Hello,

We supply small molecular biology labs, and many of them still fill plates by hand. We'd like you to develop a benchtop automated pipetting system for us. We expect to take 200 a year and can pay about €7,000 each, so please keep tooling money low.

It should hold nine positions for ANSI/SLAS plates, tip racks and accessories, with up to 3 kg on the deck. It must fill eight wells at a time at 9 mm pitch, from 2 to 200 µl, and reach every well of a 384-well plate (3.6 mm wells) in any position. Nobody should have to change anything over between small and large volumes. At 2 µl we want to be within 5 %.

Our 200 µl tips are 50 mm long. They seal on diameters of 4.9 and 5.4 mm, seat 7.5 mm deep and need about 12 N each to seat. Used tips must end up in a bin of at least 2.5 litres, emptied from the front without moving the machine. A move across the whole deck, in either direction, should take no more than 1 s.

The bench bay is 610 mm wide and 750 mm deep, with a shelf 800 mm above the bench. The machine must work and open within that, leads and a separate power supply aside. Two people carry it in, so 40 kg complete is the limit. It runs on 100 to 240 V mains, indoors, at 15 to 30 °C.

Users must see the work but not reach moving parts. The guard should open with one hand and less than 50 N, stay where it is let go, and stop the drives. We also want a stop button at the front.

You have the usual instrument maker's shop and suppliers: machining, grinding, sheet metal, stamping, welding, castings, plastics forming and moulding, printing, finishing and electronics assembly.

Kind regards

**Design reasoning**

**What the tips and wells ask for**

Eight tips at 12 N need 96 N straight down, so the vertical axis is rated at 130 N, with 200 N at peak. The wells set the reach. Positions stand 152.4 mm apart across the deck, and the outer column of a 384-well plate lies 51.75 mm from the plate's middle.

One piston size can't cover 2 to 200 µl well. A 4.5 mm piston gives 200 µl in 12.6 mm, but one 5 µm motor step then moves 0.08 µl, which is 4 % of 2 µl. A 1.5 mm piston moves 0.009 µl a step and gives 20 µl in 11.3 mm. So there are two eight-channel heads, back to back, and both take the same tips.

**A moving tray under a fixed bridge**

A bridge travelling over a fixed deck would have to accelerate about 8 kg. A loaded tray is about 7 kg, and it also comes forward for loading. The tray is 305 mm deep and travels 305 mm. That is 610 mm, which fits the bay.

Used tips need a place too. A bin on the deck would cover two positions, and a 116 mm bin beside the machine would break the 610 mm width. The height has room to spare, so the robot stands on a riser 167 mm high. Tips fall through a chute in the rear left position and a duct in the base into a 3 litre tub behind a sliding front door.

**Width, and where the X motor goes**

The heads' nozzle rows stand 9 mm either side of the carriage's middle. For both to reach the outer columns, the carriage must go 152.4 + 51.75 + 9 = 213.2 mm each way; it has 214. Travel of 428, a 49 mm carriage, two 3 mm bumpers and 1 mm of overrun give the 484 mm between the uprights.

A motor in line with the X screw would stand outside an upright, in the path of the opening hood's side. It therefore sits behind the screw, with a short one-to-one belt.

**Fast screws for X and Y**

Crossing in a second means about 550 mm/s. A 5 mm lead would need 6,600 rpm, too fast for a stepper. A five-start screw with a 25.4 mm lead needs 1,300 rpm. There, 30 N takes 30 × 0.0254 / 2π = 0.12 N m before friction, from a motor with 0.55 N m of holding torque. Ball screws and servos would do it too, but the price speaks against them.

The Y drive lies under the deck, off to the right to leave room for the waste duct. Two 6 mm blades carry the tray through slots. The tray overhangs to the left, where two acetal glides run in a track. Seating tips at the far left puts 130 × 252 / 265 = 124 N on them, so a bearer backs the deck there.

**Pressing tips without tilting**

The nozzles are 53.5 mm ahead of the Z screw that pushes them down. The Z rail's two blocks are 32 mm apart, so 130 N loads each with 130 × 53.5 / 32 = 217 N, within the rating of a 9 mm miniature block, which is above 1 kN. The X rails are 129 mm apart and 98.5 mm behind the nozzles, so the tilt puts about 100 N on each.

The Z screw has a 6.35 mm lead. The slide's 11 N asks at most 11 × 6.35 / 2π = 11 mN m of the motor, and its detent is expected to hold about 15. That saves a brake.

**Only one head may take tips**

With both heads at one height, 16 tips would need 192 N, more than Z is rated for. A second Z axis would solve this at the cost of another motor, screw and rail. Instead, each head hangs on a blackened brass carrier in a dovetail and can drop 10 mm. A tip goes 7.5 mm up its nozzle, so the idle nozzles stay 2.5 mm clear.

A small servo turns a stainless selector between the carriers' rungs, and a quarter turn frees one head. The plunger then lowers or raises it. At 130 N the selector's 3.2 mm neck sees 16 MPa direct and 87 MPa in bending, against a yield of about 240.

**One plunger for everything**

One 28 mm stepper with a 1 mm lead moves the pistons of both heads through forks, in both directions, so seal drag can't leave a piston behind. Its stroke is 24.5 mm. With one head down, 10 mm goes to the drop and 14 to metering and blow-out. With both up, the last 10 mm push the ejector, whose stepped face loosens tips two at a time.

The cylinders are turned acetal, pressed into a reamed aluminium block. The pistons are headed from stainless wire and ground, because 3,200 a year suits heading.

**A hood that stays put**

A lid hinged at the rear would swing into the shelf. This clear hood turns about the uprights and slips under a fixed visor. Gas struts would need room in its path, so the pivots have friction: 4 faces × 680 N × 0.2 × 0.016 m = 8.7 N m, against 5.6 N m of weight. Lifting takes about 38 N at the handle.

**Making 200 a year**

Injection moulds for the large covers would not pay back at this volume. The base shell is vacuum formed from 4 mm ABS, the clear parts are laser-cut acrylic, draped where curved, and small intricate covers are sintered PA12. Brackets are laser-cut sheet. Precision sits in few parts: the chassis has both rail seats milled in one set-up, and so has the extruded beam. Tray, uprights and the Y and Z motor mounts are milled aluminium.

Rails, motors, screws, belt, servo, sensors and the 24 V, 150 W supply are bought.

**Cables and stopping**

A flat cable rolls along the top of the bridge to the carriage. A second, 14 mm wide, hangs in a loop behind the heads, between two tracks. Both are clamped or tied at each end, so no plug takes a pull. The tray needs no cable. The hood switch, the tub's switch and the stop button are in series and cut the motor supply, while the logic stays on.

**Assembly and service**

The chassis gets its Y drive first, then the shell. The bridge is built complete with carriage and heads, and bolted on. Tray, hood, cover and riser follow. The lead of the tub's switch is plugged in last, through the opening in the riser's back. Each circuit board in the base comes out from below on its own hatch. With the tray and its carrier off, two screws free a deck lid over the whole Y drive. Two thumb screws free each head.

**Check against the brief**

- Nine positions: there are nine pockets, but the tip chute occupies one and leaves eight. Met only if the chute counts as an accessory, which the buyer has yet to confirm.
- Eight wells at 9 mm pitch: met by both heads.
- Every 384 well: met, 213.2 mm needed of 214. Dovetail play adds about 0.15 mm at the tip ends and a plate's play in its pocket about 0.3, of the 1.8 mm from a well's middle to its wall; entry is to be tested with the real tips.
- 2 to 200 µl without a changeover: met by stroke. 5 % at 2 µl: to be tested.
- Tip seating: met, 96 N of 130, on nozzle bands of 4.9 and 5.4 mm. Ejection is estimated at 64 N for the tips and about 35 N for both heads' seals and springs, of the plunger's 105. That leaves only 6 N: to be tested, and a stronger plunger motor fitted if it falls short.
- 1 s across the deck: about 0.8 s in X and 0.7 s in Y by calculation; to be tested loaded.
- 3 kg on the deck: met, 29 N where seating tips can put 130 N on the tray; the Y time includes it.
- Size: met by the machine and its hood, 550 wide, 681 deep as the handle swings up (698 with the power plug) and 703 high. A hinged bin door as wide as the riser would swing out about 500 mm ahead of it and so leave the bay. The door therefore slides: it is 240 mm wide, runs 190 mm to the right behind a fixed front, and opens 191 mm for the tub's 131.
- 40 kg: about 34.5 kg estimated; to be weighed.
- Bin: met, 3 litres, through the front door.
- Mains: met by the bought supply. 15 to 30 °C: to be tested.
- Sight of the work: met, through the clear hood and visor.
- Guard: 38 N, and it holds by calculation; friction and the switch point are to be tested.
- No reach to moving parts: closed off as drawn with the hood shut and the tub in. Not yet shown as either is opened: how far the axes run on after the cut must be worked out before release. The cover's back is closed, because a 37 mm hole there would let fingers in behind the tray. With the tub out a hand can reach up the 80 × 92 mm duct, so a magnet on the tub closes a reed switch in series with the hood's. The tub is ABS, because glue wouldn't hold the magnet on polypropylene. A switch on the door wouldn't do, because the riser is open at the back too. The duct is uncovered only once the tub has come 49 mm forward; the switch must open before that, and its switch point is to be tested. Emptying the tub interrupts a run.
- Front stop button: met.
- €7,000: not costed; parts and assembly must be priced before release. Formed and cut covers, steppers, one shared plunger and the absence of injection moulds serve it.

Weak spots: the plunger has no encoder, so a lost step shows only at homing, and volumes may be wrong until then. This stays open: it needs an encoder, or homing after every transfer. Fork, selector and rungs together have 0.21 mm of play, which the return from blow-out must take up before each draw. Each carrier's rung touches the selector on only about 3 mm², which is 43 MPa at 130 N; wear there is to be tested. Hood friction falls with wear and needs readjusting. Alcohol can craze the acrylic, so it must be cleaned with mild detergent; whether that suits the labs is still to be asked.

design.py (build123d, millimetres) builds the pieces and their assembly, and ends with product, the parts list, where each made piece names the folder of its shop programs. Its other words: bodies: what moves as one, the first standing still; joins: how the copies of a body hold; joints: a tree, each at 0 in the pose drawn; after: joints that move first; holds_by: the pair that keeps a setting, or hand, or load; stops: copies that meet at the end of a range; loops: pins that close a linkage; couples: gears, screws, belts and cables; followers: pushed along until they touch; springs: their two ends; cables: drawn only; order: each copy with the way it comes from, and how far; show: about six seconds of the product at work; along: threaded on before the wire is fixed; beside: lies by the product; carries: the load of its use; yearly: how many are made in a year; spec: the ratings, loads, sizes and flows of such a product; drives: what moves each axis; tools: tool points with their payload; unit: two parts of one bought reducer or screw. Part 1 of 5:

FILE: design.py
import math
from functools import cache

from build123d import *

UP, DOWN, LEFT, RIGHT, FRONT, BACK = (0, 0, 1), (0, 0, -1), (-1, 0, 0), (1, 0, 0), (0, -1, 0), (0, 1, 0)
STAND, HANG = (Align.CENTER, Align.CENTER, Align.MIN), (Align.CENTER, Align.CENTER, Align.MAX)
CUT, SIDES = Mode.SUBTRACT, (-1, 1)

# Standard sizes
PITCH = {2: 0.4, 2.5: 0.45, 3: 0.5, 4: 0.7, 5: 0.8, 6: 1}
CLEAR = {2: 2.4, 2.5: 2.9, 3: 3.4, 4: 4.5, 5: 5.5, 6: 6.6}
LABWARE, WELL_PITCH, CHANNELS = (127.76, 85.48), 9, 8  # ANSI/SLAS 1 footprint, ANSI/SLAS 4 wells
NEMA17, NEMA17_HOLES, NEMA11, NEMA11_HOLES, MOTOR_PILOT = 42.3, 31, 28, 23, 22
XY_MOTOR_L, Z_MOTOR_L, ENCODER_H, SHAFT_D = 48, 40, 12, 5
RAIL_W, RAIL_H, RAIL_PITCH, RAIL_SEAT, GUIDE_H = 9, 6.5, 20, 3, 10  # miniature profile rail 9
LONG_BLOCK, SHORT_BLOCK, BLOCK_ACROSS = (39.9, 16), (28.9, 10), 15  # length, and hole pitch along the rail
BEARING_BORE, BEARING_D, BEARING_W = 5, 16, 5  # 625
BEARING_SEAT, JOURNAL_D = BEARING_D - 0.01, BEARING_BORE - 0.01  # N7 and g6: the outer ring is pressed in, and the screw slides in the inner ring
SCREW_D, SCREW_LEAD, SCREW_STARTS, NUT_D, NUT_HOLES, NUT_FLANGE = 9.5, 25.4, 5, 13, 19, 4  # X and Y lead screws
SENSOR_D, SENSOR_PITCH, SENSOR_L, SENSOR_GAP = 5, 0.5, 25, 0.7  # they sense aluminium to 1 mm; the gap is set by their thread
CLINCH_HOLE, STANDOFF_D, WASHER_T, TOMMY_HOLE = 5.4, {3: 4.2, 4: 7.1}, 0.8, 1.6  # M4 clinch nuts and washers; self-clinching standoffs
BUMPER_H, THIN_BUMPER_H, SPACER_H, BOARD_T, LEAD_IN = 6, 3, 5, 1.6, 0.4

# Travels, from the parked pose
X_TRAVEL, Y_TRAVEL, Z_TRAVEL, P_TRAVEL, HOOD_TRAVEL, OVERRUN = 428, 305, 150, 24.5, 56, 0.5
Z_LEAD, P_LEAD, EJECT_TRAVEL = 6.35, 1, 10  # the Z motor's detent holds the slide without power

# Riser, measured from the floor under the middle of the front
WIDTH, DEPTH = 508, 643
RISER_FOOT_H, RISER_TOP = 10, 167
RISER_PLATE, RISER_SKIN, POST = 3, 2, 12
POST_Z = RISER_FOOT_H + RISER_PLATE
POST_H, POST_X = RISER_TOP - RISER_PLATE - POST_Z, 243.5
POST_YS = (RISER_SKIN + POST / 2, DEPTH - 2 * RISER_SKIN - POST / 2)
POSTS = [(s * POST_X, y) for y in POST_YS for s in SIDES]
POST_SCREW_ZS = [POST_H / 2 + k * 64 for k in (-1, 0, 1)]
RISER_FEET = [(s * 215, y) for y in (50, DEPTH - 50) for s in SIDES]
DOOR_W, DOOR_H, DOOR_T, DOOR_X, DOOR_Y, DOOR_TRAVEL = 240, 150, 3, -116, 9.5, 190  # it slides to the right, behind a fixed front of the same size
FRONT_Y, FINGER_HOLE_X, FINGER_HOLE_D = 5, -96, 22
DOOR_RUNNER_X, DOOR_RUNNER_W, DOOR_RUNNER_OUT, DOOR_PLAY = 114, 10, 2.5, 0.4  # the door's runners and the front's tongues stand in slots of the riser's floor and top
DOOR_SLOTS = [(x + s * DOOR_RUNNER_X - DOOR_RUNNER_W / 2 - end, x + s * DOOR_RUNNER_X + DOOR_RUNNER_W / 2 + end + travel, y)
              for x, y, end, travel in ((DOOR_X, DOOR_Y + DOOR_T, 0, DOOR_TRAVEL), (-DOOR_X, FRONT_Y, DOOR_PLAY / 2, 0)) for s in SIDES]
SERVICE_X, SERVICE_Y, SERVICE_H = (-210, 0), 507, 90  # a bay in top and back, where the main hatch is unscrewed and lowered

# Base, measured from the top of the chassis under the middle of the front
CHASSIS_T, BASE_FOOT_H = 6, 5
BASE_Z = RISER_TOP + BASE_FOOT_H + CHASSIS_T
BASE = Pos(0, 0, BASE_Z)
CHASSIS_W, CHASSIS_Y = 498, (5, 634)
BASE_FEET = [(s * 234, y) for y in (30, 575) for s in SIDES]
SKIRT_Z, LEDGE_Z, DECK_Z, SHELL_T, SHELL_CORNER = -7, 24.5, 47, 3, 12
SHELL_DRAFT = 3  # so that the shell leaves its tool
SHELL_RADII = {0: (4.1, 1.5), SHELL_T: (1.6, 4)}  # of the edges and of the step's root: outside, and on the tool
DECK_W, DECK_Y = 493, (19, 635.5)
NOTCH_X, NOTCH_W, NOTCH_TOP_W, NOTCH_Z, NOTCH_R = -133, 115, 82, 19.5, 3
NOTCH_PLATE_T, NOTCH_PLATE_SCREWS = 1.5, [(NOTCH_X + s * 65, 42) for s in SIDES]
BLADE_XS, SLOT_W, SLOT_Y = (35, 153), 8, (70, 596)
TRACK_X, TRACK_W, TRACK_Y, RECESS = 215, 17, (70, 606), 1
DECK_RECESS, INNER_TRACK_X, INNER_TRACK_Y = ((-38, 0), (203, 600)), 72, (283, 600)
LID_Y, LID_CORNER, LID_GAP = (54, 609), 6.5, 0.5  # the strip between the slots is a lid over the Y drive; its seams
RAMP_T, RAMP_Y, RAMP_RISE, RAMP_RAKE, RAMP_FOOT = 8, (53, 307), 21, 8.5, 2  # the guards along the deck's sides
BEARER_XS, BEARER_W, BEARER_Y, BEARER_SCREW_YS = (-TRACK_X, 18, TRACK_X), 16, (56, 604), (76, 236, 420, 590)
RIB_XS, RIB_T, RIB_Y, RIB_Z, RIB_LEG = (44, 144), 8, (56.5, 606), 21, 9  # they carry the lid, and bridge the Y carrier
HARNESS_Y, HARNESS_NOTCH = 464, (40, 26)
HOOD_SWITCH, HOOD_SWITCH_D, HOOD_SWITCH_L = (-246, 34, 36.5), 9.5, 12  # flush in the deck's side, beside the hood's lip
WASTE, WASTE_SIZE = (-152.4, 298), (80, 92)  # used tips fall through here into the riser
BIN_SIZE, BIN_WAY, BIN_STOP, BIN_MOUTH = (116, 186), 120, 93.5, (-228, -188)  # the bin's foot, and its guide, from the bin's middle
BIN_AT = (WASTE[0] + 16, WASTE[1])  # its rim lies round the duct's mouth, and its way passes the open door
BIN_GUIDE_T, BIN_GUIDE_W = 8, 12
BIN_GUIDE_HOLES = [(s * (BIN_WAY + BIN_GUIDE_W) / 2, y) for s in SIDES for y in (-170, 70)]
BIN_DRAFT, SWITCH_BLOCK = 3, (18, 14)
TUB_SWITCH = (-97, BIN_AT[1] + BIN_STOP + 5, POST_Z + BIN_GUIDE_T + SWITCH_BLOCK[1] / 2)  # the middle of its face, behind the tub and in line with its socket
TUB_LEAD = (TUB_SWITCH[0], 440)  # its lead comes down through the riser's top here
PEDESTAL_X, PEDESTAL_Y, PEDESTAL_SIZE, PEDESTAL_BOLTS, PEDESTAL_DOWELS = 242, 370, (12, 104, 48), (-32, 32), (-16, 16)
COVER_BRACKET_YS, COVER_BRACKET_W, COVER_BRACKET_T, COVER_BRACKET_XS, COVER_SCREW_Z = (520, 612), 24, 3, (232, 242), 32
PANEL_X, PANEL_Z, PANEL_SIZE, PANEL_T = 134, 8.5, (131, 25), 1.5
USB_XS, LAMP_X, STOP_X, STOP_D = (131.6, 149.9), 162.5, 179, 25
BOARD_TOP = SPACER_H + BOARD_T
USB_Z = BOARD_TOP + 3.5
USB_LIPS, USB_PLAY, USB_MOUTH = (14.4, 6.8), 0.3, 0.4  # USB-A receptacle, over its flared lips
PANEL_BOARD_AT, PANEL_BOARD_SIZE = (155, 29), (90, 42)
MAIN_BOARD_AT, MAIN_BOARD_SIZE = (-105, 580), (170, 110)
PANEL_BOARD_HOLES = [(s * 40, t * 16) for s in SIDES for t in SIDES]
MAIN_BOARD_HOLES = [(x, t * 50) for x in (-80, 0, 80) for t in SIDES]
# Each board stands on a hatch, and comes out with it from below. From the board's middle
HATCH_T, HATCH_LAP, WINDOW_PLAY, PANEL_DRAW = 3, 14, 2, 5  # the panel board is first drawn back out of the front panel
MAIN_HATCH_Y, PANEL_HATCH_Y = (-69, 57), (-24, 22.5)
MAIN_HATCH_HOLES, PANEL_HATCH_HOLES = ([(s * (size[0] / 2 + 8), t * y) for s in SIDES for t in SIDES] for size, y in ((MAIN_BOARD_SIZE, 40), (PANEL_BOARD_SIZE, 16)))
INLET_X, HOST_X, PORT_NOTCH_W = -165, -135, 60
PORT_X = (INLET_X + HOST_X) / 2
# Sockets on the boards, from each board's middle
MAIN_SOCKETS = {"X motor": (-64, -48), "X encoder": (-46, -48), "carriage": (-21, -46), "X home": (-78, -32), "hood": (-78, -20),
                "Y motor": (64, -48), "Y encoder": (46, -48), "Y home": (31, -48), "tub": (8, -48), "panel": (78, -22)}
PANEL_SOCKETS = {"main": (-14, 16), "stop": (28, -6)}
INLET_AT, HOST_AT = ((x - MAIN_BOARD_AT[0], 48) for x in (INLET_X, HOST_X))
USB_ATS = [(x - PANEL_BOARD_AT[0], -17) for x in USB_XS]
CARRIAGE_SOCKETS = {"main": (0, -16), "Z motor": (14, 2), "Z encoder": (0, 2), "Z home": (-9, 17), "head": (-3, -7)}

# Y drive, under the deck
Y_SCREW_X, Y_SCREW_Z, Y_RAIL_XS = sum(BLADE_XS) / 2, 22, (50, 138)
Y_RAIL_L, Y_RAIL_Y, Y_RAIL_HOLES, Y_BLOCK_YS = 530, 331, 27, (97, 263)
Y_SEAT_W, Y_SEAT_R, Y_SEAT_DEPTH = 12, 4.5, 0.5  # milled seats; each rail is pushed against the outer shoulder
Y_CARRIER_Z = GUIDE_H - Y_SEAT_DEPTH
Y_CARRIER_Y, Y_CARRIER_BAR, Y_CARRIER_T, Y_CARRIER_GAP = (74.5, 285.5), 150, 5, 64
BLADE_T, BLADE_L, BLADE_Y, BLADE_SCREWS = 6, 204, 180, (-90, -30, 30, 90)
BLADE_Z, NUT_BLOCK_T, NUT_BLOCK_H, NUT_BLOCK_SCREWS = Y_CARRIER_Z + Y_CARRIER_T, 9, 15, 17
Y_MOUNT_Y, Y_MOUNT_T = Y_CARRIER_BAR + Y_TRAVEL + OVERRUN + BUMPER_H, 8
Y_STEADY_Y, Y_STEADY_T = Y_CARRIER_Y[0] - OVERRUN - BUMPER_H, 10
Y_POST_HALF, Y_FOOT_HALF, Y_FOOT_H, Y_FOOT_SCREWS, Y_FOOT_DOWELS = 20.5, 30.5, 10, 26.5, 21  # of motor mount and steady
Y_FLOAT = 1  # the motor alone locates the screw; its shoulder stays this far off the steady's bearing
Y_STOP_X, Y_STOP_Z, Y_REAR_STOP_X = 14, Y_CARRIER_Z + Y_CARRIER_T / 2, 16
LEAD_CLIPS = [(Y_SCREW_X, 575, 0), (33, 618, -90)]  # x, y and turn: behind the motor, between the carrier's arms; and behind the rails
LEAD_CLIP_D, LEAD_CLIP_W, LEAD_CLIP_T, LEAD_CLIP_GAP, LEAD_CLIP_SCREW, LEAD_CLIP_END = 7, 10, 1.2, 0.2, 11.5, 16.5
Y_SENSOR = (BLADE_XS[1] + BLADE_T / 2 + SENSOR_GAP, 83, 24)  # the right blade passes its face
SENSOR_BRACKET_AT, SENSOR_BRACKET_T, SENSOR_BRACKET_HOLES = (164, Y_SENSOR[1]), 2, [(13, s * 7) for s in SIDES]

# Tray, measured from the middle of its underside
TRAY_Y, TRAY_Z = 173, 229.5
TRAY = Pos(0, TRAY_Y, TRAY_Z)
TRAY_SIZE, TRAY_FLOOR, COLUMN, ROW, POCKET = (457, 305, 9), 5, 152.4, 101.6, (128.3, 86)
POCKETS = [(i * COLUMN, j * ROW) for j in (-1, 0, 1) for i in (-1, 0, 1)]
FRAMED, BOXED, CHUTE_AT = [(x, y) for x, y in POCKETS if x >= 0 and y <= 0], POCKETS[7:], POCKETS[6]
CARRIER_SIZE, CHUTE_BORE = (448, 301, 3), (66, 76)
BLADE_H = TRAY_Z - CARRIER_SIZE[2] - BASE_Z - BLADE_Z
GLIDES = [(-TRACK_X, y) for y in (-85, 115)]  # under the overhanging side; the blades alone carry the other
GLIDE_D, GLIDE_PITCH, GLIDE_FOOT, GLIDE_L, GLIDE_KEY = 6, 0.75, 1.2, 6.5, 2.5
TRAY_PINS, TRAY_SCREWS = [(-COLUMN / 2, -110), (COLUMN / 2, 100)], [(s * COLUMN / 2, 142) for s in SIDES]
# Labware springs, from the middle of a pocket's front rim
CLIP_T, CLIP_R, CLIP_BACK, CLIP_ARM_Z, CLIP_FLANGE, CLIP_SCREWS = 0.4, 1.6, -8.1, (-5.2, -2.1), 25.5, [(s * 10, -3.2) for s in SIDES]
CLIP_EAR, CLIP_TOP, CLIP_NOSE, CLIP_RAMP = (38, 46), 1.8, (1.25, -2.3), 30  # the noses meet the lowest ANSI/SLAS 3 flange
CLIP_SLOT, CLIP_SLOT_Y, CLIP_SLOT_Z, CLIP_GAP = (98, 4), -8.3, 3.5, (10, 12.3)
FRAME_SIZE, FRAME_WINDOW, FRAME_T, FRAME_LIP, FRAME_Z = (150, 99), (115, 77), 1.5, 7, 27.5
FRAME_KNOBS, FRAME_REST = [(71, -41.5), (-71, 30)], (-71, -41.5)
KNOBS = [(x + u, y + v) for x, y in FRAMED for u, v in FRAME_KNOBS]
FRAME_POSTS = KNOBS + [(x + FRAME_REST[0], y + FRAME_REST[1]) for x, y in FRAMED + POCKETS[:1]]
GRIP_L, GRIP_T, GRIP_TOP, GRIP_REACH, GRIP_SCREWS = 106, 1.5, 24.5, 9.5, [(s * 35, 4.5) for s in SIDES]

# Bridge, hood and cover, measured from the middle of the hood's axis
PIVOT_Y, PIVOT_Z = 366, 294
BRIDGE = Pos(0, PIVOT_Y, PIVOT_Z)
INNER, OUTER, FOOT_X = 242, 254, 235
UPRIGHT_Z, FOOT_TOP = BASE_Z + PEDESTAL_SIZE[2] - PIVOT_Z, -44
BEAM_Y, BEAM_BACK, BEAM_Z, BEAM_WEB = 30.5, 81, (103, 243), 41
BEAM_LAND = BEAM_Y - 1  # as extruded; the rails' seats are milled into it, and leave a shoulder each
BEAM_STEPS = [(114, 34), (123, 32), (134, 36), (150, 37.5), (188, 36), (202, 34.5), (217, 33), (230, BEAM_LAND)]  # from this height up, the face lies at this depth
BEAM_PORTS, BEAM_SCREW_SINK, BEAM_DOWELS = [(y, z) for y in (47, 75) for z in (110, 236)], 5.5, [(36.5, 128), (37, 223)]
BEAM_HOLES = {6: [(-168, 177), (-168, 166), (-128, 168)], 4: [(210, 227), (228, 143)]}
FOOT_FRONT, FOOT_BACK, FOOT_GROOVE_ZS, FOOT_GROOVE = -36, 64, (-52, -60), (4, 2)
MOTOR_RELIEF, MOTOR_RELIEF_DEPTH = (24, 294), 3.5  # room for the parked Z motor in the left upright
BRIDGE_PIN_HOLES = {-1: 5.02, 1: 5.06}  # for a dowel at the left, and a diamond pin at the right
X_RAIL_L, X_RAIL_HOLES, X_RAIL_ZS = 470, 24, (108, 237)
X_SCREW = (31, 68)
BELT_TEETH, PULLEY_TEETH, BELT_PITCH, BELT_RISE = 65, 20, 2, 6
BELT_SPAN = (BELT_TEETH - PULLEY_TEETH) * BELT_PITCH / 2
X_MOTOR = (X_SCREW[0] + math.sqrt(BELT_SPAN ** 2 - BELT_RISE ** 2), X_SCREW[1] + BELT_RISE)
X_MOTOR_X, X_BRACKET_T, X_BRACKET_SCREWS = -216.5, 2, [(-229, 57), (-229, 65.5)]
PULLEY_L, BELT_AT, SCREW_SPACER, COLLAR_L, SCREW_SLIDE = 16, 11.5, 1.5, 6, 8  # with its collar undone, the screw slides along to pass a new belt
PULLEY_X, COLLAR_X = SCREW_SPACER + PULLEY_L - INNER, INNER - SCREW_SPACER - COLLAR_L
GUARD_Y, GUARD_W, GUARD_Z, GUARD_T, GUARD_SCREW_Z = 24, 28, 55, 2, 42
X_STOP, X_SENSOR, HOOD_MAGNET = (16.5, 170), (-230, 170), (HOOD_SWITCH[1] - PIVOT_Y, BASE_Z + HOOD_SWITCH[2] - PIVOT_Z)
# The harness climbs in a duct behind the left upright
DUCT_T, DUCT_X, DUCT_BACK, DUCT_Z, DUCT_GUARD_Z, DUCT_SCREWS = 1.5, 0.5 - INNER, 118, (-67, BEAM_Z[1]), 40, [(-248, z) for z in (145, 215)]
DUCT_NOTCHES, DUCT_TIES = [(96, (48, 82)), (104, (158, 176))], [(90, z) for z in range(-50, 231, 70)]
HOOD_R, HOOD_T, HOOD_HALF, CHEEK_T = 366, 4, 262, 5
CHEEK_HUB, CHEEK_NECK = 40, 22  # how far its lower and its upper edge pass from the pivot
HOOD_FROM, HOOD_TO, HOOD_LAND, HANDLE_AT = -10.5, 55, 23.7, 11.5
HANDLE_SPAN, HANDLE_T, ROSE_D, ROSE_T, HOOD_BUMPER = 76, 9, 18, 2, (233, 11)
# The friction hinge, from the upright outward: two disc springs in series, spring plate, bush, thrust washer, pin's head.
# The cheek sits on the bush's square, outside this stack, and may be 1 mm thicker or thinner
PIN_D, PIN_HEAD_D, PIN_TAKE_UP, PIVOT_WASHER = 10, 13, 1.5, (5.3, 15, 2)
DISC_SPRING, DISC_FITTED, DISC_SEAT_D = (31.5, 16.3, 0.8, 1.85), 1.1, 32  # DIN 2093 C 31.5: outside, inside, thick, free height
BUSH_FLANGE_D, BUSH_FLANGE_T, BUSH_SQUARE, BUSH_CORNER, BUSH_SPIGOT, BUSH_RELIEF = 54, 1.5, 38, 8, CHEEK_T + 1, (28, 0.3)
FRICTION_D, SPRING_PLATE_T, THRUST_T = 44, 1, 2.5
BUSH_X, THRUST_X = HOOD_HALF - CHEEK_T - BUSH_FLANGE_T, HOOD_HALF - CHEEK_T + BUSH_SPIGOT
SPRING_PLATE_X = BUSH_X - SPRING_PLATE_T
DISC_X = SPRING_PLATE_X - 2 * DISC_FITTED
WASHER_PIN_R, WASHER_PIN_ANGLE, WASHER_PIN_L, WASHER_PIN_HOLE = 48, -60, 18, 4.05  # it keeps plate and washer from turning with the hood
WASHER_PIN_X = THRUST_X + THRUST_T - WASHER_PIN_L
COVER_HALF, COVER_T, STRIP_T, STRIP_W, STRIP_AT, STRIP_SLOPE = 269, 3, 3, 30, (-236, 293), 43
VISOR_R, SEAM_SLOPE, CROWN, BACK_R, BACK_FOOT = 400, 23.5, 8, 230, -88
SIDE_FOOT, SIDE_BAY, SIDE_TIP, SIDE_HUB, VISOR_PAD_X = (110, -119), (-28, 236), 135, 24, 255

# Carriage, measured from the middle of its plate's lower rear edge
CARRIAGE_X, CARRIAGE_Y, CARRIAGE_Z = -X_TRAVEL / 2, PIVOT_Y + BEAM_Y - GUIDE_H, 376
CARRIAGE = Pos(CARRIAGE_X, CARRIAGE_Y, CARRIAGE_Z)
CARRIAGE_HALF, CARRIAGE_T, CARRIAGE_H = 24.5, 8, 216
X_BLOCK_ZS = [z + PIVOT_Z - CARRIAGE_Z for z in X_RAIL_ZS]
X_NUT = (X_SCREW[0] + PIVOT_Y - CARRIAGE_Y, X_SCREW[1] + PIVOT_Z - CARRIAGE_Z)
HOLDER_X, HOLDER_SCREWS, HOLDER_SINK = (11.5, 20.5), [(-3, 4), (5, 4)], 3.5
Z_FOOT_X, Z_FOOT, Z_FOOT_SCREWS = (-CARRIAGE_HALF, -7), (18, 8), [(-20, 4), (-11, 4)]
Z_RAIL_X, Z_RAIL_Z, Z_RAIL_L, Z_RAIL_HOLES, Z_BLOCK_ZS = 13.5, CARRIAGE_H / 2, 215, 11, (167.5, 199.5)
Z_SCREW, Z_MOUNT_T, Z_MOUNT_SCREWS, Z_SENSOR = (-8.5, -35), 6, [(x, -CARRIAGE_T / 2) for x in (-12, 20)], (-2, 207)
SLIDE_BACK, SLIDE_T, SLIDE_Z, SHELF_Z = -CARRIAGE_T - GUIDE_H, 5.5, (146, 212), (196, 206)
FIN_SCREW_ZS, Z_NUT_HOLES, Z_NUT_FLANGE, Z_STOPS = (153, 171, 188), 16, 3.5, ((-15, -21), (17, -22.5))
CARRIAGE_BOARD_Z, CARRIAGE_BOARD_SIZE = 191, (47, 46)
CARRIAGE_BOARD_HOLES = [(s * 19.5, z) for s in SIDES for z in (-19, 11)]
SENSOR_LEAD_HOLE = (-Z_SENSOR[0], Z_SENSOR[1] - CARRIAGE_BOARD_Z), 7
LOOP_Y, LOOP_X, CABLE_POST_L, BEAM_TOP = PIVOT_Y + 63.5, 12, 50, PIVOT_Z + BEAM_Z[1]  # the rolling flat cable: its plane, and its bend when parked

# Heads, measured from the middle of the housings' underside; the left head is the right one turned round
HEAD_Y, HEAD_Z = 298, 437
HEAD = Pos(CARRIAGE_X, HEAD_Y, HEAD_Z)
FIN_T, FIN_TOP, HEAD_HALF, HEAD_OUT, HEAD_H, HEAD_CHIN, CAP_T = 6, 75.5, 45, 18.5, 70, 13, 4
HEAD_PINS, HEAD_PIN_D, HEAD_PIN_OUT, HEAD_PIN_HEAD, HEAD_PIN_SINK = [(s * 39.5, 16) for s in SIDES], 5, 3.5, (6.4, 0.8), 0.9
NOZZLES = [(WELL_PITCH, (k - (CHANNELS - 1) / 2) * WELL_PITCH) for k in range(CHANNELS)]
NOZZLE_END, EJECTOR_T = -17, 9
# The liquid end
BLOCK_X, BLOCK_HALF, BLOCK_Z, HOUSING_GAP = (FIN_T / 2, 16.9), 43.4, (12, 25), 0.2  # the block lies on its carrier; the housing only covers it
CHAMBER_FLOOR, HOUSING_SCREWS, HOUSING_SINK = BLOCK_Z[1], [(13.4, s * WELL_PITCH) for s in SIDES], 2.2
CYLINDER_D, CYLINDER_SEAT, CYLINDER_PRESS, CYLINDER_FLANGE, SEAL_CORD, PLATE_T = 6.5, 6.8, 0.04, (7.8, 3), 1, 1.5
TIP_BANDS, CYLINDER_NECK = (4.9, 5.4), -4.6  # a tip goes 7.5 up the nozzle; the ejector pushes its mouth past the nozzle's end
GLAND, GLAND_DEPTH = 1.7 * SEAL_CORD, 1.4 * SEAL_CORD  # a ring is squeezed 15 % and fills 70 %, or 85 % at its largest; rings and pistons get PFPE grease
BIG_PISTON, SMALL_PISTON, PISTON_L, PISTON_HEAD_H = 4.5, 1.5, 47, 1.5  # 200 microlitres in 12.6 mm, 20 in 11.3 mm
PISTON_LEAD, PISTON_LEAD_ANGLE, PISTON_END_R, PISTON_BLEND_R = 1.2, 15, 0.1, 2  # the lead-in that opens the ring, with both edges rounded (ISO 3601-2)
PISTON_HEAD, AIR_WAY, CYLINDER_BORE = {BIG_PISTON: 5.4, SMALL_PISTON: 2.6}, 2.1, 28.5
GUIDE_RODS, GUIDE_ROD_D, GUIDE_ROD_SEAT, GUIDE_PLAYS = [(11, s * 39) for s in SIDES], 4, 6, (0.03, 0.2)
EJECT_RODS, EJECT_ROD_L, KEEPER_SCREWS = [(13.5, s * 18) for s in SIDES], 45, [(13.5, s * 27) for s in SIDES]
PLATE_SCREWS, PLATE_HALF = [(WELL_PITCH + s * 3.8, y) for s in SIDES for y in (-27, 0, 27)], 35.5
BAR_Z, BAR_T, BAR_X, BAR_HALF, BAR_LEG = EJECT_ROD_L + 2 + P_TRAVEL - EJECT_TRAVEL, 7, (4.7, 16.7), 43, (8, 10)
PUSH_ROD, PUSH_ROD_D = (11, 0), 5
EJECT_SPRING = (4.6, 0.4, 14, 23)  # outside, wire, coils, free length
# The plunger drive
PUSHER_Z, PUSHER_T, PUSHER_SIZE, PILLARS, PILLAR_D = FIN_TOP + P_TRAVEL, 12, (22, 60), [(0, s * 23) for s in SIDES], 6
PILLAR_BORE, PUSHER_BUSH = 3.2, (10, 16)
# A fork on each side takes a push rod's neck, and moves the rod by its shoulder and its solid head, whatever the seals drag.
# The play is the same at every stroke, and the return from blow-out takes it up before a tip draws
FORK_X, FORK_W, FORK_T, FORK_TIP, FORK_OUTSIDE, FORK_LEAD, FORK_RAMP = PUSH_ROD[0], 3.5, 3, 12.5, 7, 0.5, 30
FORK_PLAY, ROD_NECK_D, ROD_HEAD_H, METERING, BLOW_OUT = 0.06, 3.2, 2.5, 12.6, 14
P_SHELF_Z, P_SHELF_T, P_MOTOR_L, P_NUT_HOLES = PUSHER_Z + PUSHER_T + BUMPER_H, 6, 45, 12
P_STOP, P_SENSOR, P_SENSOR_GAP, P_NUT_FLANGE = (9, -20), (-8.5, 20), 0.5, 3
# Each head hangs on a carrier, which slides in a dovetail of the fin. The plunger lowers the head that is to work; the other stays up, clear of the tips
DROP, HEAD_CARRIER_X, HEAD_CARRIER_TOP = 10, (0.1, FIN_T / 2), FIN_TOP - 0.5
FIN_FOOT, WAY_FLOOR, WAY_HALF, WAY_LAND, WAY_PLAY = 27, 1, 19, 0.4, 0.05  # 45 degree flanks; half the width at the floor, and the play across both flanks
WAY_LIP, TONGUE_WAIST, TONGUE_Z, FRONT_POST_W = WAY_HALF - (FIN_T / 2 - WAY_LAND - WAY_FLOOR), 15, BLOCK_Z[1] + DROP, 7.5
# The selector's collar lies under the rung of a carrier that is up, and over that of one that is down. A quarter turn either way brings its flat to one rung, and frees that head
SELECTOR_Y, SELECTOR_D, SELECTOR_NECK, SELECTOR_FLAT, SELECTOR_FLANGE, SELECTOR_TURN = -33.5, 5.6, 3.2, 1.3, 2.5, 90
RUNG_X, RUNG_H, RUNG_PLAY, SELECTOR_GAP = 1.7, 6, 0.1, 0.3
FIN_FRONT = SELECTOR_Y + SELECTOR_D / 2 + SELECTOR_GAP
SELECTOR_BUSH, SELECTOR_END_PLAY, JOURNAL_FLAT, FLAT_L = (4, 5.5, 6, 9.5, 0.75), 0.05, 1.5, 4  # the bush: bore, outside, length, flange, flange's thickness
COUPLER_D, COUPLER_L, COUPLER_BORE_L, COUPLER_SCREW_Z, SPLINE_D, SPLINE_L, SPLINE_TEETH = 9, 11, 7.5, 3.5, 3.9, 3, 20
SERVO_SIZE, SERVO_MIDDLE, SERVO_HOLES, SERVO_LUG_T, SERVO_SPACER_L, SERVO_ANGLE = (20, 8.5, 19), 5.5, 25, 1, 15, 30  # its middle lies this far from its shaft
SERVO_Z, P_SHELF_FRONT, COUPLER_SCREW_L = COUPLER_L + 0.5, -40, 3
SERVO_SCREWS = [(SERVO_MIDDLE + s * SERVO_HOLES / 2, 0) for s in SIDES]
# The ribbed cover over the plunger drive. Rows: height, half width, front, corner radius
COWL_ROWS = [(76, 19.5, -39, 10), (85, 21, -43, 12), (178, 21, -43, 12), (181, 18.5, -39, 11), (187, 17.5, -38, 10)]
COWL_BACK, COWL_WALL, COWL_RIB_ZS = 30.5, 2, range(100, 131, 6)
CABLE_GUIDE_Z, CABLE_GUIDE_POSTS = 200, [(s * 11.5, -4) for s in SIDES]  # low enough for the open hood to pass
CABLE_GUIDE_T, RIBBON_W, RIBBON_T, RIBBON_CORES, RIBBON_Y, RIBBON_R = 1, 14, 1, 11, -27, 11
# Behind the cowl the ribbon hangs in a loop, which rolls between a track on the slide and one on the carriage
RIBBON_FOOT, FOLD_Y = COWL_ROWS[-1][0] - COWL_WALL, 26
FOLD_END, LANE_X, LANE_BEND_Z = RIBBON_FOOT - RIBBON_W, 11.5, 87.5
LANE_XS, LANE_YS, LANE_KNEES = (LANE_X - RIBBON_W / 2, LANE_X + RIBBON_W / 2), (32.5, 56.5), (130, 160)  # its edges, the tracks' faces, and where the slide's track leans
SLIDE_TRACK_T, SLIDE_TRACK_FOOT, SLIDE_TRACK_SCREW, CARRIAGE_TRACK_T, CARRIAGE_TRACK_SCREWS = 1.5, 3, (LANE_X, 19), 4, [(18, y) for y in (51.5, 58)]
CLAMP_SIZE, CLAMP_EDGE, CLAMP_SQUEEZE, CLAMP_BOSS = (22, 12, 1.5), 3, 0.2, 5.5
CLAMP_HOLES = [(0, s * (CLAMP_SIZE[1] / 2 - CLAMP_EDGE)) for s in SIDES]
SLIDE_CLAMP, CARRIAGE_CLAMP = (-11, FOLD_Y + 2 * RIBBON_T - CLAMP_SQUEEZE, 178), (23, LANE_YS[1] - RIBBON_T + CLAMP_SQUEEZE, 106)

BRICK_AT, BRICK_SIZE = (357, 117), (100, 186, 63)


# ---------------------------------------------------------------- features

def facing(out, points, datum=Location()):
    """A place at each point, with its z along out."""
    return [datum * Location(Plane(p, z_dir=out)) for p in points]


def level(points, z):
    return [(x, y, z) for x, y in points]


def shifted(points, by):
    return [(x + by[0], y + by[1]) for x, y in points]


def square(pitch_u, pitch_v, u=0, v=0):
    return [(u + s * pitch_u / 2, v + t * pitch_v / 2) for s in SIDES for t in SIDES]


def rail_holes(count, middle=0, every=1):
    return [middle + (k - (count - 1) / 2) * RAIL_PITCH for k in range(0, count, every)]


def along(point, angle, distance):
    return point[0] + distance * math.cos(math.radians(angle)), point[1] + distance * math.sin(math.radians(angle))


def block(xs, ys, zs, mode=Mode.ADD):
    """A box between two x, two y and two z."""
    with Locations(tuple(sum(ends) / 2 for ends in (xs, ys, zs))):
        Box(*(abs(b - a) for a, b in (xs, ys, zs)), mode=mode)


def holes(out, points, d, depth):
    """Holes from points on the face that looks along out."""
    with Locations(*facing(out, points)):
        Cylinder(d / 2, depth, align=HANG, mode=CUT)


def tapped(out, points, m, depth):
    """Blind threads; the tap drill goes three pitches deeper."""
    holes(out, points, m, depth)
    holes(out, points, round(m - PITCH[m], 2), depth + 3 * PITCH[m])


def seats(out, points, d, depth):
    """Bores with a lead-in."""
    holes(out, points, d, depth)
    with Locations(*facing(out, points)):
        Cone(d / 2, d / 2 + LEAD_IN, LEAD_IN, align=HANG, mode=CUT)


def counterbored(out, points, m, depth, head, sink):
    holes(out, points, CLEAR[m], depth)
    holes(out, points, head, sink)


def countersunk(out, points, m, depth):
    """For ISO 10642 heads."""
    holes(out, points, CLEAR[m], depth)
    with Locations(*facing(out, points)):
        Cone(CLEAR[m] / 2, 1.15 * m, 1.15 * m - CLEAR[m] / 2, align=HANG, mode=CUT)


def outline(plane, corners):
    """A polygon on a plane; a third number rounds its corner."""
    with BuildSketch(plane) as sketch:
        area = sum(a[0] * b[1] - a[1] * b[0] for a, b in zip(corners, [*corners[1:], corners[0]]))
        Polygon(*[c[:2] for c in (corners if area > 0 else corners[::-1])], align=None)
        for u, v, radius in (c for c in corners if len(c) == 3):
            fillet(sketch.vertices().sort_by_distance((u, v, 0))[0], radius)
    return sketch.sketch


def bent(plane, line, t, radius=None):
    """The section of sheet t thick along its middle line; the bends' inside radius is t unless it is given."""
    ways = [(Vector(b) - Vector(a)).normalized() for a, b in zip(line, line[1:])]
    faces, radius = {-1: [], 1: []}, radius or t
    for k, point in enumerate(line):
        before, after = ways[max(k - 1, 0)], ways[min(k, len(ways) - 1)]
        turn, mean = before.cross(after).Z, (before + after) / (1 + before.dot(after))
        for s in SIDES:
            corner = (point[0] - s * mean.Y * t / 2, point[1] + s * mean.X * t / 2)
            faces[s].append((*corner, radius if s * turn > 0 else radius + t) if abs(turn) > 0.5 else corner)
    return outline(plane, faces[1] + faces[-1][::-1])


def turned(*profile):
    """Revolves (radius, z) corners about z."""
    revolve(outline(Plane.XZ, profile), Axis.Z)


def across(sketch, half):
    extrude(sketch, amount=half, both=True)


# ---------------------------------------------------------------- riser

def door_slots():
    half = (DOOR_T + DOOR_PLAY) / 2
    for low, high, y in DOOR_SLOTS:
        block((low, high), (y - half, y + half), (0, RISER_PLATE), CUT)


def make_riser_floor():
    with BuildPart() as floor:
        extrude(outline(Plane.XY, [(s * WIDTH / 2, y, 2 * RISER_SKIN) for s, y in ((-1, 0), (1, 0), (1, DEPTH), (-1, DEPTH))]), RISER_PLATE)
        holes(UP, level(POSTS, RISER_PLATE), CLEAR[3], RISER_PLATE)
        holes(UP, level(RISER_FEET, RISER_PLATE), CLINCH_HOLE, RISER_PLATE)
        holes(UP, level(BASE_FEET, RISER_PLATE), 12, RISER_PLATE)  # a driver reaches the robot's screws through these
        holes(UP, level(shifted(BIN_GUIDE_HOLES, BIN_AT), RISER_PLATE), 3, RISER_PLATE)
        door_slots()
    return floor.part


def make_riser_top():
    with BuildPart() as top:
        extrude(outline(Plane.XY, [(s * WIDTH / 2, y, 2 * RISER_SKIN) for s, y in ((-1, 0), (1, 0), (1, DEPTH), (-1, DEPTH))]), RISER_PLATE)
        with BuildSketch():
            with Locations(WASTE):
                RectangleRounded(WASTE_SIZE[0] + 10, WASTE_SIZE[1] + 10, 10)
            with Locations((sum(SERVICE_X) / 2, DEPTH)):
                RectangleRounded(SERVICE_X[1] - SERVICE_X[0], 2 * (DEPTH - SERVICE_Y), 6)
        extrude(amount=RISER_PLATE, mode=CUT)
        countersunk(UP, level(POSTS, RISER_PLATE), 3, RISER_PLATE)
        holes(UP, level(BASE_FEET, RISER_PLATE), CLEAR[4], RISER_PLATE)
        holes(UP, [(*TUB_LEAD, RISER_PLATE)], 10, RISER_PLATE)
        door_slots()
    return top.part


def make_riser_side():
    x, y, edge = (WIDTH - RISER_SKIN) / 2, (DEPTH - RISER_SKIN) / 2, POST_X - POST / 2
    with BuildPart() as side:
        extrude(bent(Plane.XY, [(edge, -y), (x, -y), (x, y), (edge, y)], RISER_SKIN), POST_H)
        holes(BACK, [(POST_X, DEPTH / 2, z) for z in POST_SCREW_ZS], CLEAR[3], DEPTH)
    return side.part


def make_riser_back():
    with BuildPart() as back:
        block((-POST_X - POST / 2, POST_X + POST / 2), (0, RISER_SKIN), (0, POST_H))
        with BuildSketch(Plane.XZ):
            with Locations((sum(SERVICE_X) / 2, POST_H)):
                RectangleRounded(SERVICE_X[1] - SERVICE_X[0], 2 * SERVICE_H, 6)
        extrude(amount=-RISER_SKIN, mode=CUT)
        holes(FRONT, [(s * POST_X, 0, z) for s in SIDES for z in POST_SCREW_ZS], CLEAR[3], RISER_SKIN)
    return back.part


def make_riser_post():
    with BuildPart() as post:
        Box(POST, POST, POST_H, align=STAND)
        holes(FRONT, [(0, -POST / 2, z) for z in POST_SCREW_ZS], 3, POST)
        tapped(UP, [(0, 0, POST_H)], 3, 6)
        tapped(DOWN, [(0, 0, 0)], 3, 6)
    return post.part


def door_tongue(x):
    """From the floor's slot up into the top's."""
    block((x - DOOR_RUNNER_W / 2, x + DOOR_RUNNER_W / 2), (-DOOR_T / 2, DOOR_T / 2), (-DOOR_RUNNER_OUT, POST_H + DOOR_RUNNER_OUT))


def make_riser_door():  # its lower edge slides on the floor, ahead of the slots
    with BuildPart() as door:
        block((-DOOR_W / 2, DOOR_W / 2), (-DOOR_T / 2, DOOR_T / 2), (0, DOOR_H))
        holes(FRONT, [(FINGER_HOLE_X, -DOOR_T / 2, DOOR_H / 2)], FINGER_HOLE_D, DOOR_T)
    return door.part


def make_door_runner():  # bonded to the door's back
    with BuildPart() as runner:
        door_tongue(0)
    return runner.part


def make_riser_front():  # fixed; its tongues are caught between floor and top
    with BuildPart() as front:
        block((-DOOR_W / 2, DOOR_W / 2), (-DOOR_T / 2, DOOR_T / 2), (0, DOOR_H))
        for s in SIDES:
            door_tongue(s * DOOR_RUNNER_X)
    return front.part


def make_switch_block():  # bonded on the bin guide; it holds the tub's switch
    width, height = SWITCH_BLOCK
    with BuildPart() as holder:
        block((-width / 2, width / 2), (0, HOOD_SWITCH_L), (-height / 2, height / 2))
        holes(FRONT, [(0, 0, 0)], HOOD_SWITCH_D + 0.1, HOOD_SWITCH_L)
    return holder.part


def make_bin_guide():  # leads the bin in, and stops it under the duct
    (mouth, throat), inner, outer = BIN_MOUTH, BIN_WAY / 2, BIN_WAY / 2 + BIN_GUIDE_W
    right = [(inner, BIN_STOP, 6), (inner, throat), (outer - 4, mouth), (outer, mouth), (outer, BIN_STOP + BIN_GUIDE_W, 6)]
    with BuildPart() as guide:
        extrude(outline(Plane.XY, right + [(-x, *rest) for x, *rest in right[::-1]]), BIN_GUIDE_T)
        holes(UP, level(BIN_GUIDE_HOLES, BIN_GUIDE_T), CLEAR[3], BIN_GUIDE_T)
    return guide.part


# ---------------------------------------------------------------- base

Y_RAIL_SCREWS = [(x, y) for x in Y_RAIL_XS for y in rail_holes(Y_RAIL_HOLES, Y_RAIL_Y, 2)]
HATCH_SCREWS = shifted(MAIN_HATCH_HOLES, MAIN_BOARD_AT) + shifted(PANEL_HATCH_HOLES, PANEL_BOARD_AT)
SENSOR_BRACKET_SCREWS = shifted(SENSOR_BRACKET_HOLES, SENSOR_BRACKET_AT)
COVER_BRACKET_SCREWS = [(s * x, y) for s in SIDES for y in COVER_BRACKET_YS for x in COVER_BRACKET_XS]
LID_SCREWS = [(Y_SCREW_X, y) for y in (Y_MOUNT_Y + Y_MOUNT_T / 2, Y_STEADY_Y - Y_STEADY_T / 2)]
Y_DRIVE_SCREWS, Y_DRIVE_DOWELS = ([(x + s * u, y) for x, y in LID_SCREWS for s in SIDES] for u in (Y_FOOT_SCREWS, Y_FOOT_DOWELS))
LEAD_CLIP_SCREWS = [along((x, y), turn, LEAD_CLIP_SCREW) for x, y, turn in LEAD_CLIPS]
Y_SEATS, Y_SEAT_L = [(x - s * (Y_SEAT_W - RAIL_W) / 2, Y_RAIL_Y) for x, s in zip(Y_RAIL_XS, SIDES)], Y_RAIL_L + 10
SHELL_SCREWS = [(x, y) for x in BEARER_XS for y in BEARER_SCREW_YS]
BRIDGE_BOLTS, BRIDGE_DOWELS = ([(s * PEDESTAL_X, PEDESTAL_Y + v) for s in SIDES for v in vs] for vs in (PEDESTAL_BOLTS, PEDESTAL_DOWELS))

def make_chassis():
    with BuildPart() as chassis:
        with BuildSketch():
            with Locations((0, sum(CHASSIS_Y) / 2)):
                RectangleRounded(CHASSIS_W, CHASSIS_Y[1] - CHASSIS_Y[0], 10)
            with Locations((NOTCH_X, 0)):  # the hand hold behind the notch
                RectangleRounded(NOTCH_W, 130, 10, mode=CUT)
            with Locations(WASTE):
                RectangleRounded(*WASTE_SIZE, 6, mode=CUT)
            for x, y, w, h in ((-90, 160, 200, 130), (-35, 300, 90, 100), (-90, 425, 200, 100), (Y_SCREW_X, 510, 60, 64)):  # for mass, cooling air and the Y motor's plugs
                with Locations((x, y)):
                    RectangleRounded(w, h, 15, mode=CUT)
            for middle, (w, h), play in ((MAIN_BOARD_AT, MAIN_BOARD_SIZE, WINDOW_PLAY), (PANEL_BOARD_AT, PANEL_BOARD_SIZE, PANEL_DRAW + 1)):  # the boards pass through these
                with Locations(middle):
                    RectangleRounded(w + 2 * WINDOW_PLAY, h + 2 * play, WINDOW_PLAY, mode=CUT)
        extrude(amount=-CHASSIS_T)
        with BuildSketch():
            with Locations(*Y_SEATS):
                RectangleRounded(Y_SEAT_W, Y_SEAT_L, Y_SEAT_R)
        extrude(amount=-Y_SEAT_DEPTH, mode=CUT)
        holes(UP, level(Y_RAIL_SCREWS + Y_DRIVE_SCREWS + HATCH_SCREWS + SENSOR_BRACKET_SCREWS + NOTCH_PLATE_SCREWS, 0), 3, CHASSIS_T)
        holes(UP, level(BASE_FEET + COVER_BRACKET_SCREWS + LEAD_CLIP_SCREWS, 0), 4, CHASSIS_T)
        holes(UP, level(SHELL_SCREWS, 0), CLEAR[4], CHASSIS_T)
        seats(DOWN, level(Y_DRIVE_DOWELS, -CHASSIS_T), 2.98, CHASSIS_T)
        holes(UP, level(BRIDGE_BOLTS, 0), CLEAR[6], CHASSIS_T)
        seats(UP, level(BRIDGE_DOWELS, 0), 5.02, CHASSIS_T)
    return chassis.part


@cache
def shell_body(wall, foot):
    """The drafted two-step body of the base shell, wall inside its outer face, from the height foot up."""
    lean = math.tan(math.radians(SHELL_DRAFT))
    with BuildPart() as body:
        for width, (front, back), datum, low, high, corner in ((WIDTH, (0, DEPTH), SKIRT_Z, foot, LEDGE_Z, SHELL_CORNER), (DECK_W, DECK_Y, LEDGE_Z, LEDGE_Z - wall, DECK_Z, 9)):
            with BuildSketch(Plane.XY.offset(low)):
                inset = wall + (low - datum) * lean
                with Locations((0, (front + back) / 2)):
                    RectangleRounded(width - 2 * inset, back - front - 2 * inset, corner - inset)
            extrude(amount=high - wall - low, taper=SHELL_DRAFT)
        ledge = body.faces().filter_by(Plane.XY).sort_by(Axis.Z)[1]
        fillet([*ledge.outer_wire().edges(), *body.faces().sort_by(Axis.Z)[-1].edges()], SHELL_RADII[wall][0])
        fillet(body.faces().filter_by(Plane.XY).sort_by(Axis.Z)[1].inner_wires()[0].edges(), SHELL_RADII[wall][1])
    return body.part


def strip(x, width, ys, radius):
    """A slot or track along the deck: middle, size and corner radius."""
    return (x, sum(ys) / 2), (width, ys[1] - ys[0]), radius


def deck_cuts(places, z):
    with BuildSketch(Plane.XY.offset(z)) as cuts:
        for middle, size, radius in places:
            with Locations(middle):
                RectangleRounded(*size, radius)
    extrude(cuts.sketch, DECK_Z - z, mode=CUT)


# Routed through the deck. The left pedestal's opening also passes the harness.
DECK_SLOTS, LID_OPENING = [strip(x, SLOT_W, SLOT_Y, 3.9) for x in BLADE_XS], strip(Y_SCREW_X, BLADE_XS[1] - BLADE_XS[0], LID_Y, LID_CORNER)
DECK_OPENINGS = [*DECK_SLOTS, (WASTE, WASTE_SIZE, 6), ((PEDESTAL_X, PEDESTAL_Y), (14, 120), 5), ((-PEDESTAL_X, PEDESTAL_Y + 28), (14, 176), 5)]
INNER_TRACK, LID_TRACK = (strip(s * INNER_TRACK_X, TRACK_W, INNER_TRACK_Y, 5) for s in SIDES)
DECK_RECESSES = [*(strip(s * TRACK_X, TRACK_W, TRACK_Y, 5) for s in SIDES), INNER_TRACK,
                 (tuple(sum(e) / 2 for e in DECK_RECESS), tuple(b - a for a, b in DECK_RECESS), 5)]
OPENING_Z, BRACKET_NOTCH_W, BRACKET_NOTCH_Z = LEDGE_Z - SHELL_T - 2, COVER_BRACKET_W + 12, 4
PANEL_HOLES = [*((x, 16) for x in USB_XS), (LAMP_X, 4), (STOP_X, 10)]


def make_base_shell():
    with BuildPart() as shell:
        add(shell_body(0, SKIRT_Z))
        add(shell_body(SHELL_T, SKIRT_Z - 10), mode=CUT)
        deck_cuts([LID_OPENING, *DECK_OPENINGS], OPENING_Z)
        deck_cuts(DECK_RECESSES, DECK_Z - RECESS)
        notch = [(NOTCH_X - NOTCH_W / 2, SKIRT_Z), (NOTCH_X - NOTCH_TOP_W / 2, NOTCH_Z, NOTCH_R), (NOTCH_X + NOTCH_TOP_W / 2, NOTCH_Z, NOTCH_R), (NOTCH_X + NOTCH_W / 2, SKIRT_Z)]
        extrude(outline(Plane.XZ, notch), 6, both=True, mode=CUT)
        block((PORT_X - PORT_NOTCH_W / 2, PORT_X + PORT_NOTCH_W / 2), (DEPTH - 6, DEPTH), (SKIRT_Z, NOTCH_Z), CUT)
        for y in COVER_BRACKET_YS:
            block((-WIDTH / 2, WIDTH / 2), (y - BRACKET_NOTCH_W / 2, y + BRACKET_NOTCH_W / 2), (SKIRT_Z, BRACKET_NOTCH_Z), CUT)
        for x, d in PANEL_HOLES:
            holes(FRONT, [(x, 0, USB_Z)], d, 6)
        holes(LEFT, [(HOOD_SWITCH[0] - 1, *HOOD_SWITCH[1:])], HOOD_SWITCH_D + 0.1, HOOD_SWITCH_L)
    return shell.part


def make_deck_lid():
    """With tray and carrier off, it lifts out with its ribs and lays rails, blocks, screw, nut and motor open."""
    middle, (width, length), radius = LID_OPENING
    with BuildPart() as lid:
        with BuildSketch(Plane.XY.offset(DECK_Z)):
            with Locations(middle):
                RectangleRounded(width - 2 * LID_GAP, length - 2 * LID_GAP, radius - LID_GAP)
        extrude(amount=-SHELL_T)
        deck_cuts(DECK_SLOTS, DECK_Z - SHELL_T)
        deck_cuts([LID_TRACK], DECK_Z - RECESS)
        countersunk(UP, level(LID_SCREWS, DECK_Z), 3, SHELL_T)
    return lid.part


def make_deck_guard():
    """Bonded to the deck's side. It rises to the upright inside the shut hood's cheek, and keeps fingers from the tray's grip."""
    (front, back), deck = RAMP_Y, DECK_Z - LEDGE_Z
    with BuildPart() as guard:
        across(outline(Plane.YZ, [(front, RAMP_FOOT, 3), (back, RAMP_FOOT, 3), (back, deck), (back - RAMP_RAKE, deck + RAMP_RISE, 1), (front, deck, 3)]), RAMP_T / 2)
    return guard.part


def make_bearer():  # bonded under each track and beside the left slot; it is set down over the harness
    with BuildPart() as bearer:
        block((-BEARER_W / 2, BEARER_W / 2), BEARER_Y, (0, DECK_Z - SHELL_T))
        holes(DOWN, [(0, y, 0) for y in BEARER_SCREW_YS], 2.8, 14)
        with Locations((0, HARNESS_Y)):
            Box(BEARER_W, *HARNESS_NOTCH, align=STAND, mode=CUT)
    return bearer.part


def make_deck_rib():
    (front, back), top = RIB_Y, DECK_Z - SHELL_T
    with BuildPart() as rib:
        across(outline(Plane.YZ, [(front, 0), (front + RIB_LEG, 0), (front + RIB_LEG, RIB_Z, 4), (back - RIB_LEG, RIB_Z, 4), (back - RIB_LEG, 0), (back, 0), (back, top), (front, top)]), RIB_T / 2)
    return rib.part


def make_waste_duct():
    with BuildPart() as duct:
        for wall, z, height in ((2, 0.5, DECK_Z - SHELL_T - 0.5), (8, DECK_Z - SHELL_T - 2, 2)):
            with BuildSketch(Plane.XY.offset(z)):
                RectangleRounded(WASTE_SIZE[0] + 2 * wall, WASTE_SIZE[1] + 2 * wall, 6 + wall)
                RectangleRounded(*WASTE_SIZE, 6, mode=CUT)
            extrude(amount=height)
    return duct.part


def make_notch_plate():
    t = NOTCH_PLATE_T
    with BuildPart() as plate:
        across(bent(Plane.YZ, [(14, LEDGE_Z - SHELL_T - 0.5), (14, t / 2), (70, t / 2)], t), 71)
        holes(UP, [(x - NOTCH_X, y, t) for x, y in NOTCH_PLATE_SCREWS], CLEAR[3], t)
    return plate.part


def make_front_panel():
    with BuildPart() as panel:
        with BuildSketch():
            RectangleRounded(*PANEL_SIZE, 2)
            with Locations(*[(x - PANEL_X, USB_Z - PANEL_Z) for x in USB_XS]):
                Rectangle(*(size + 2 * USB_PLAY for size in USB_LIPS), mode=CUT)  # USB-A receptacle
            with Locations((LAMP_X - PANEL_X, USB_Z - PANEL_Z)):
                Circle(1.55, mode=CUT)
            with Locations((STOP_X - PANEL_X, USB_Z - PANEL_Z)):
                Circle(3, mode=CUT)
        extrude(amount=PANEL_T)
    return panel.part


def make_rear_panel():
    with BuildPart() as panel:
        with BuildSketch():
            RectangleRounded(PORT_NOTCH_W + 24, PANEL_SIZE[1] + 3, 2)
            with Locations((PORT_X - INLET_X, BOARD_TOP + 6.5 - PANEL_Z)):
                Circle(5.75, mode=CUT)
            with Locations((PORT_X - HOST_X, BOARD_TOP + 5.5 - PANEL_Z)):
                RectangleRounded(14, 12.5, 1, mode=CUT)  # USB-B receptacle
        extrude(amount=PANEL_T)
    return panel.part


def make_cover_bracket():
    t, x = COVER_BRACKET_T, COVER_HALF - COVER_T
    with BuildPart() as bracket:
        across(bent(Plane.XZ, [(COVER_BRACKET_XS[0] - 7, t / 2), (x - t / 2, t / 2), (x - t / 2, COVER_SCREW_Z + 10)], t), COVER_BRACKET_W / 2)
        holes(UP, [(u, 0, t) for u in COVER_BRACKET_XS], CLEAR[4], t)
        holes(RIGHT, [(x, 0, COVER_SCREW_Z)], CLINCH_HOLE, t)
    return bracket.part


def make_pedestal():
    with BuildPart() as pedestal:
        Box(*PEDESTAL_SIZE, align=STAND)
        holes(DOWN, [(0, v, 0) for v in PEDESTAL_BOLTS], CLEAR[6], PEDESTAL_SIZE[2])
        seats(DOWN, [(0, v, 0) for v in PEDESTAL_DOWELS], 4.98, 7)
        seats(UP, [(0, 0, PEDESTAL_SIZE[2])], 4.98, 7)
    return pedestal.part


def hatch(board_size, ys, standoffs, screw_holes):
    with BuildPart() as plate:
        with BuildSketch():
            with Locations((0, sum(ys) / 2)):
                RectangleRounded(board_size[0] + 2 * HATCH_LAP, ys[1] - ys[0], 4)
        extrude(amount=HATCH_T)
        holes(DOWN, level(standoffs, 0), STANDOFF_D[3], HATCH_T)
        countersunk(DOWN, level(screw_holes, 0), 3, HATCH_T)
    return plate.part


def make_main_hatch():
    return hatch(MAIN_BOARD_SIZE, MAIN_HATCH_Y, MAIN_BOARD_HOLES, MAIN_HATCH_HOLES)


def make_panel_hatch():
    return hatch(PANEL_BOARD_SIZE, PANEL_HATCH_Y, PANEL_BOARD_HOLES, PANEL_HATCH_HOLES)


def board(size, screw_holes):
    with BuildSketch() as sketch:
        RectangleRounded(*size, 2)
        with Locations(*screw_holes):
            Circle(1.6, mode=CUT)
    return sketch.sketch


def make_main_board():
    with BuildPart() as pcb:
        extrude(board(MAIN_BOARD_SIZE, MAIN_BOARD_HOLES), BOARD_T)
        holes(DOWN, [(HOST_AT[0] + s * 6, HOST_AT[1] + 2.35, 0) for s in SIDES], 2.3, BOARD_T)  # for the USB-B shell's posts
        with BuildSketch():  # for the inlet's peg and tabs
            with Locations(INLET_AT):
                with Locations((0, 4.5)):
                    Circle(0.8)
                for at, length, turn in (((0, -4.5), 3, 0), ((0, 1.5), 2.3, 0), ((-4.5, 2.5), 2.5, 90), ((4.5, 2.5), 2.5, 90)):
                    with Locations(at):
                        SlotOverall(length, 1, rotation=turn)
        extrude(amount=BOARD_T, mode=CUT)
    return pcb.part


def make_panel_board():
    with BuildPart() as pcb:
        extrude(board(PANEL_BOARD_SIZE, PANEL_BOARD_HOLES), BOARD_T)
        holes(DOWN, [(x + s * 6.57, y - 1.35, 0) for x, y in USB_ATS for s in SIDES], 2.3, BOARD_T)  # for the USB-A shells' posts
    return pcb.part


def make_carriage_board():
    with BuildPart() as pcb:
        extrude(board(CARRIAGE_BOARD_SIZE, CARRIAGE_BOARD_HOLES), BOARD_T)
        holes(UP, [(*SENSOR_LEAD_HOLE[0], BOARD_T)], SENSOR_LEAD_HOLE[1], BOARD_T)
    return pcb.part


# ---------------------------------------------------------------- Y drive and tray

Y_BLOCK_SCREWS = [p for x in Y_RAIL_XS for y in Y_BLOCK_YS for p in square(BLOCK_ACROSS, LONG_BLOCK[1], x, y)]
BLADE_HOLES = [(x, BLADE_Y + v) for x in BLADE_XS for v in BLADE_SCREWS]
NUT_BLOCK_HOLES = [(Y_SCREW_X + s * NUT_BLOCK_SCREWS, Y_CARRIER_BAR - NUT_BLOCK_T / 2) for s in SIDES]


def make_y_carrier():
    (front, back), left, right = Y_CARRIER_Y, BLADE_XS[0] - 5, BLADE_XS[1] + 5
    gap = [Y_SCREW_X + s * Y_CARRIER_GAP / 2 for s in SIDES]
    with BuildPart() as carrier:
        extrude(outline(Plane.XY, [(left, front, 3), (right, front, 3), (right, back, 3), (gap[1], back, 3), (gap[1], Y_CARRIER_BAR, 3),
                                   (gap[0], Y_CARRIER_BAR, 3), (gap[0], back, 3), (left, back, 3)]), Y_CARRIER_T)
        holes(UP, level(Y_BLOCK_SCREWS + BLADE_HOLES, Y_CARRIER_T), CLEAR[3], Y_CARRIER_T)
        holes(UP, level(NUT_BLOCK_HOLES, Y_CARRIER_T), 3, Y_CARRIER_T)
    return carrier.part


def make_blade():
    with BuildPart() as blade:
        Box(BLADE_T, BLADE_L, BLADE_H, align=STAND)
        for out, z in ((DOWN, 0), (UP, BLADE_H)):
            tapped(out, [(0, v, z) for v in BLADE_SCREWS], 3, 8)
    return blade.part


def make_y_nut_block():
    z = Y_SCREW_Z - BLADE_Z
    with BuildPart() as nut_block:
        block((-NUT_BLOCK_SCREWS - 6, NUT_BLOCK_SCREWS + 6), (-NUT_BLOCK_T, 0), (0, NUT_BLOCK_H))
        holes(BACK, [(0, 0, z)], SCREW_D + 1, NUT_BLOCK_T)
        holes(BACK, [(s * NUT_HOLES / 2, 0, z) for s in SIDES], 3, NUT_BLOCK_T)
        holes(UP, [(s * NUT_BLOCK_SCREWS, -NUT_BLOCK_T / 2, NUT_BLOCK_H) for s in SIDES], CLEAR[3], NUT_BLOCK_H)
    return nut_block.part
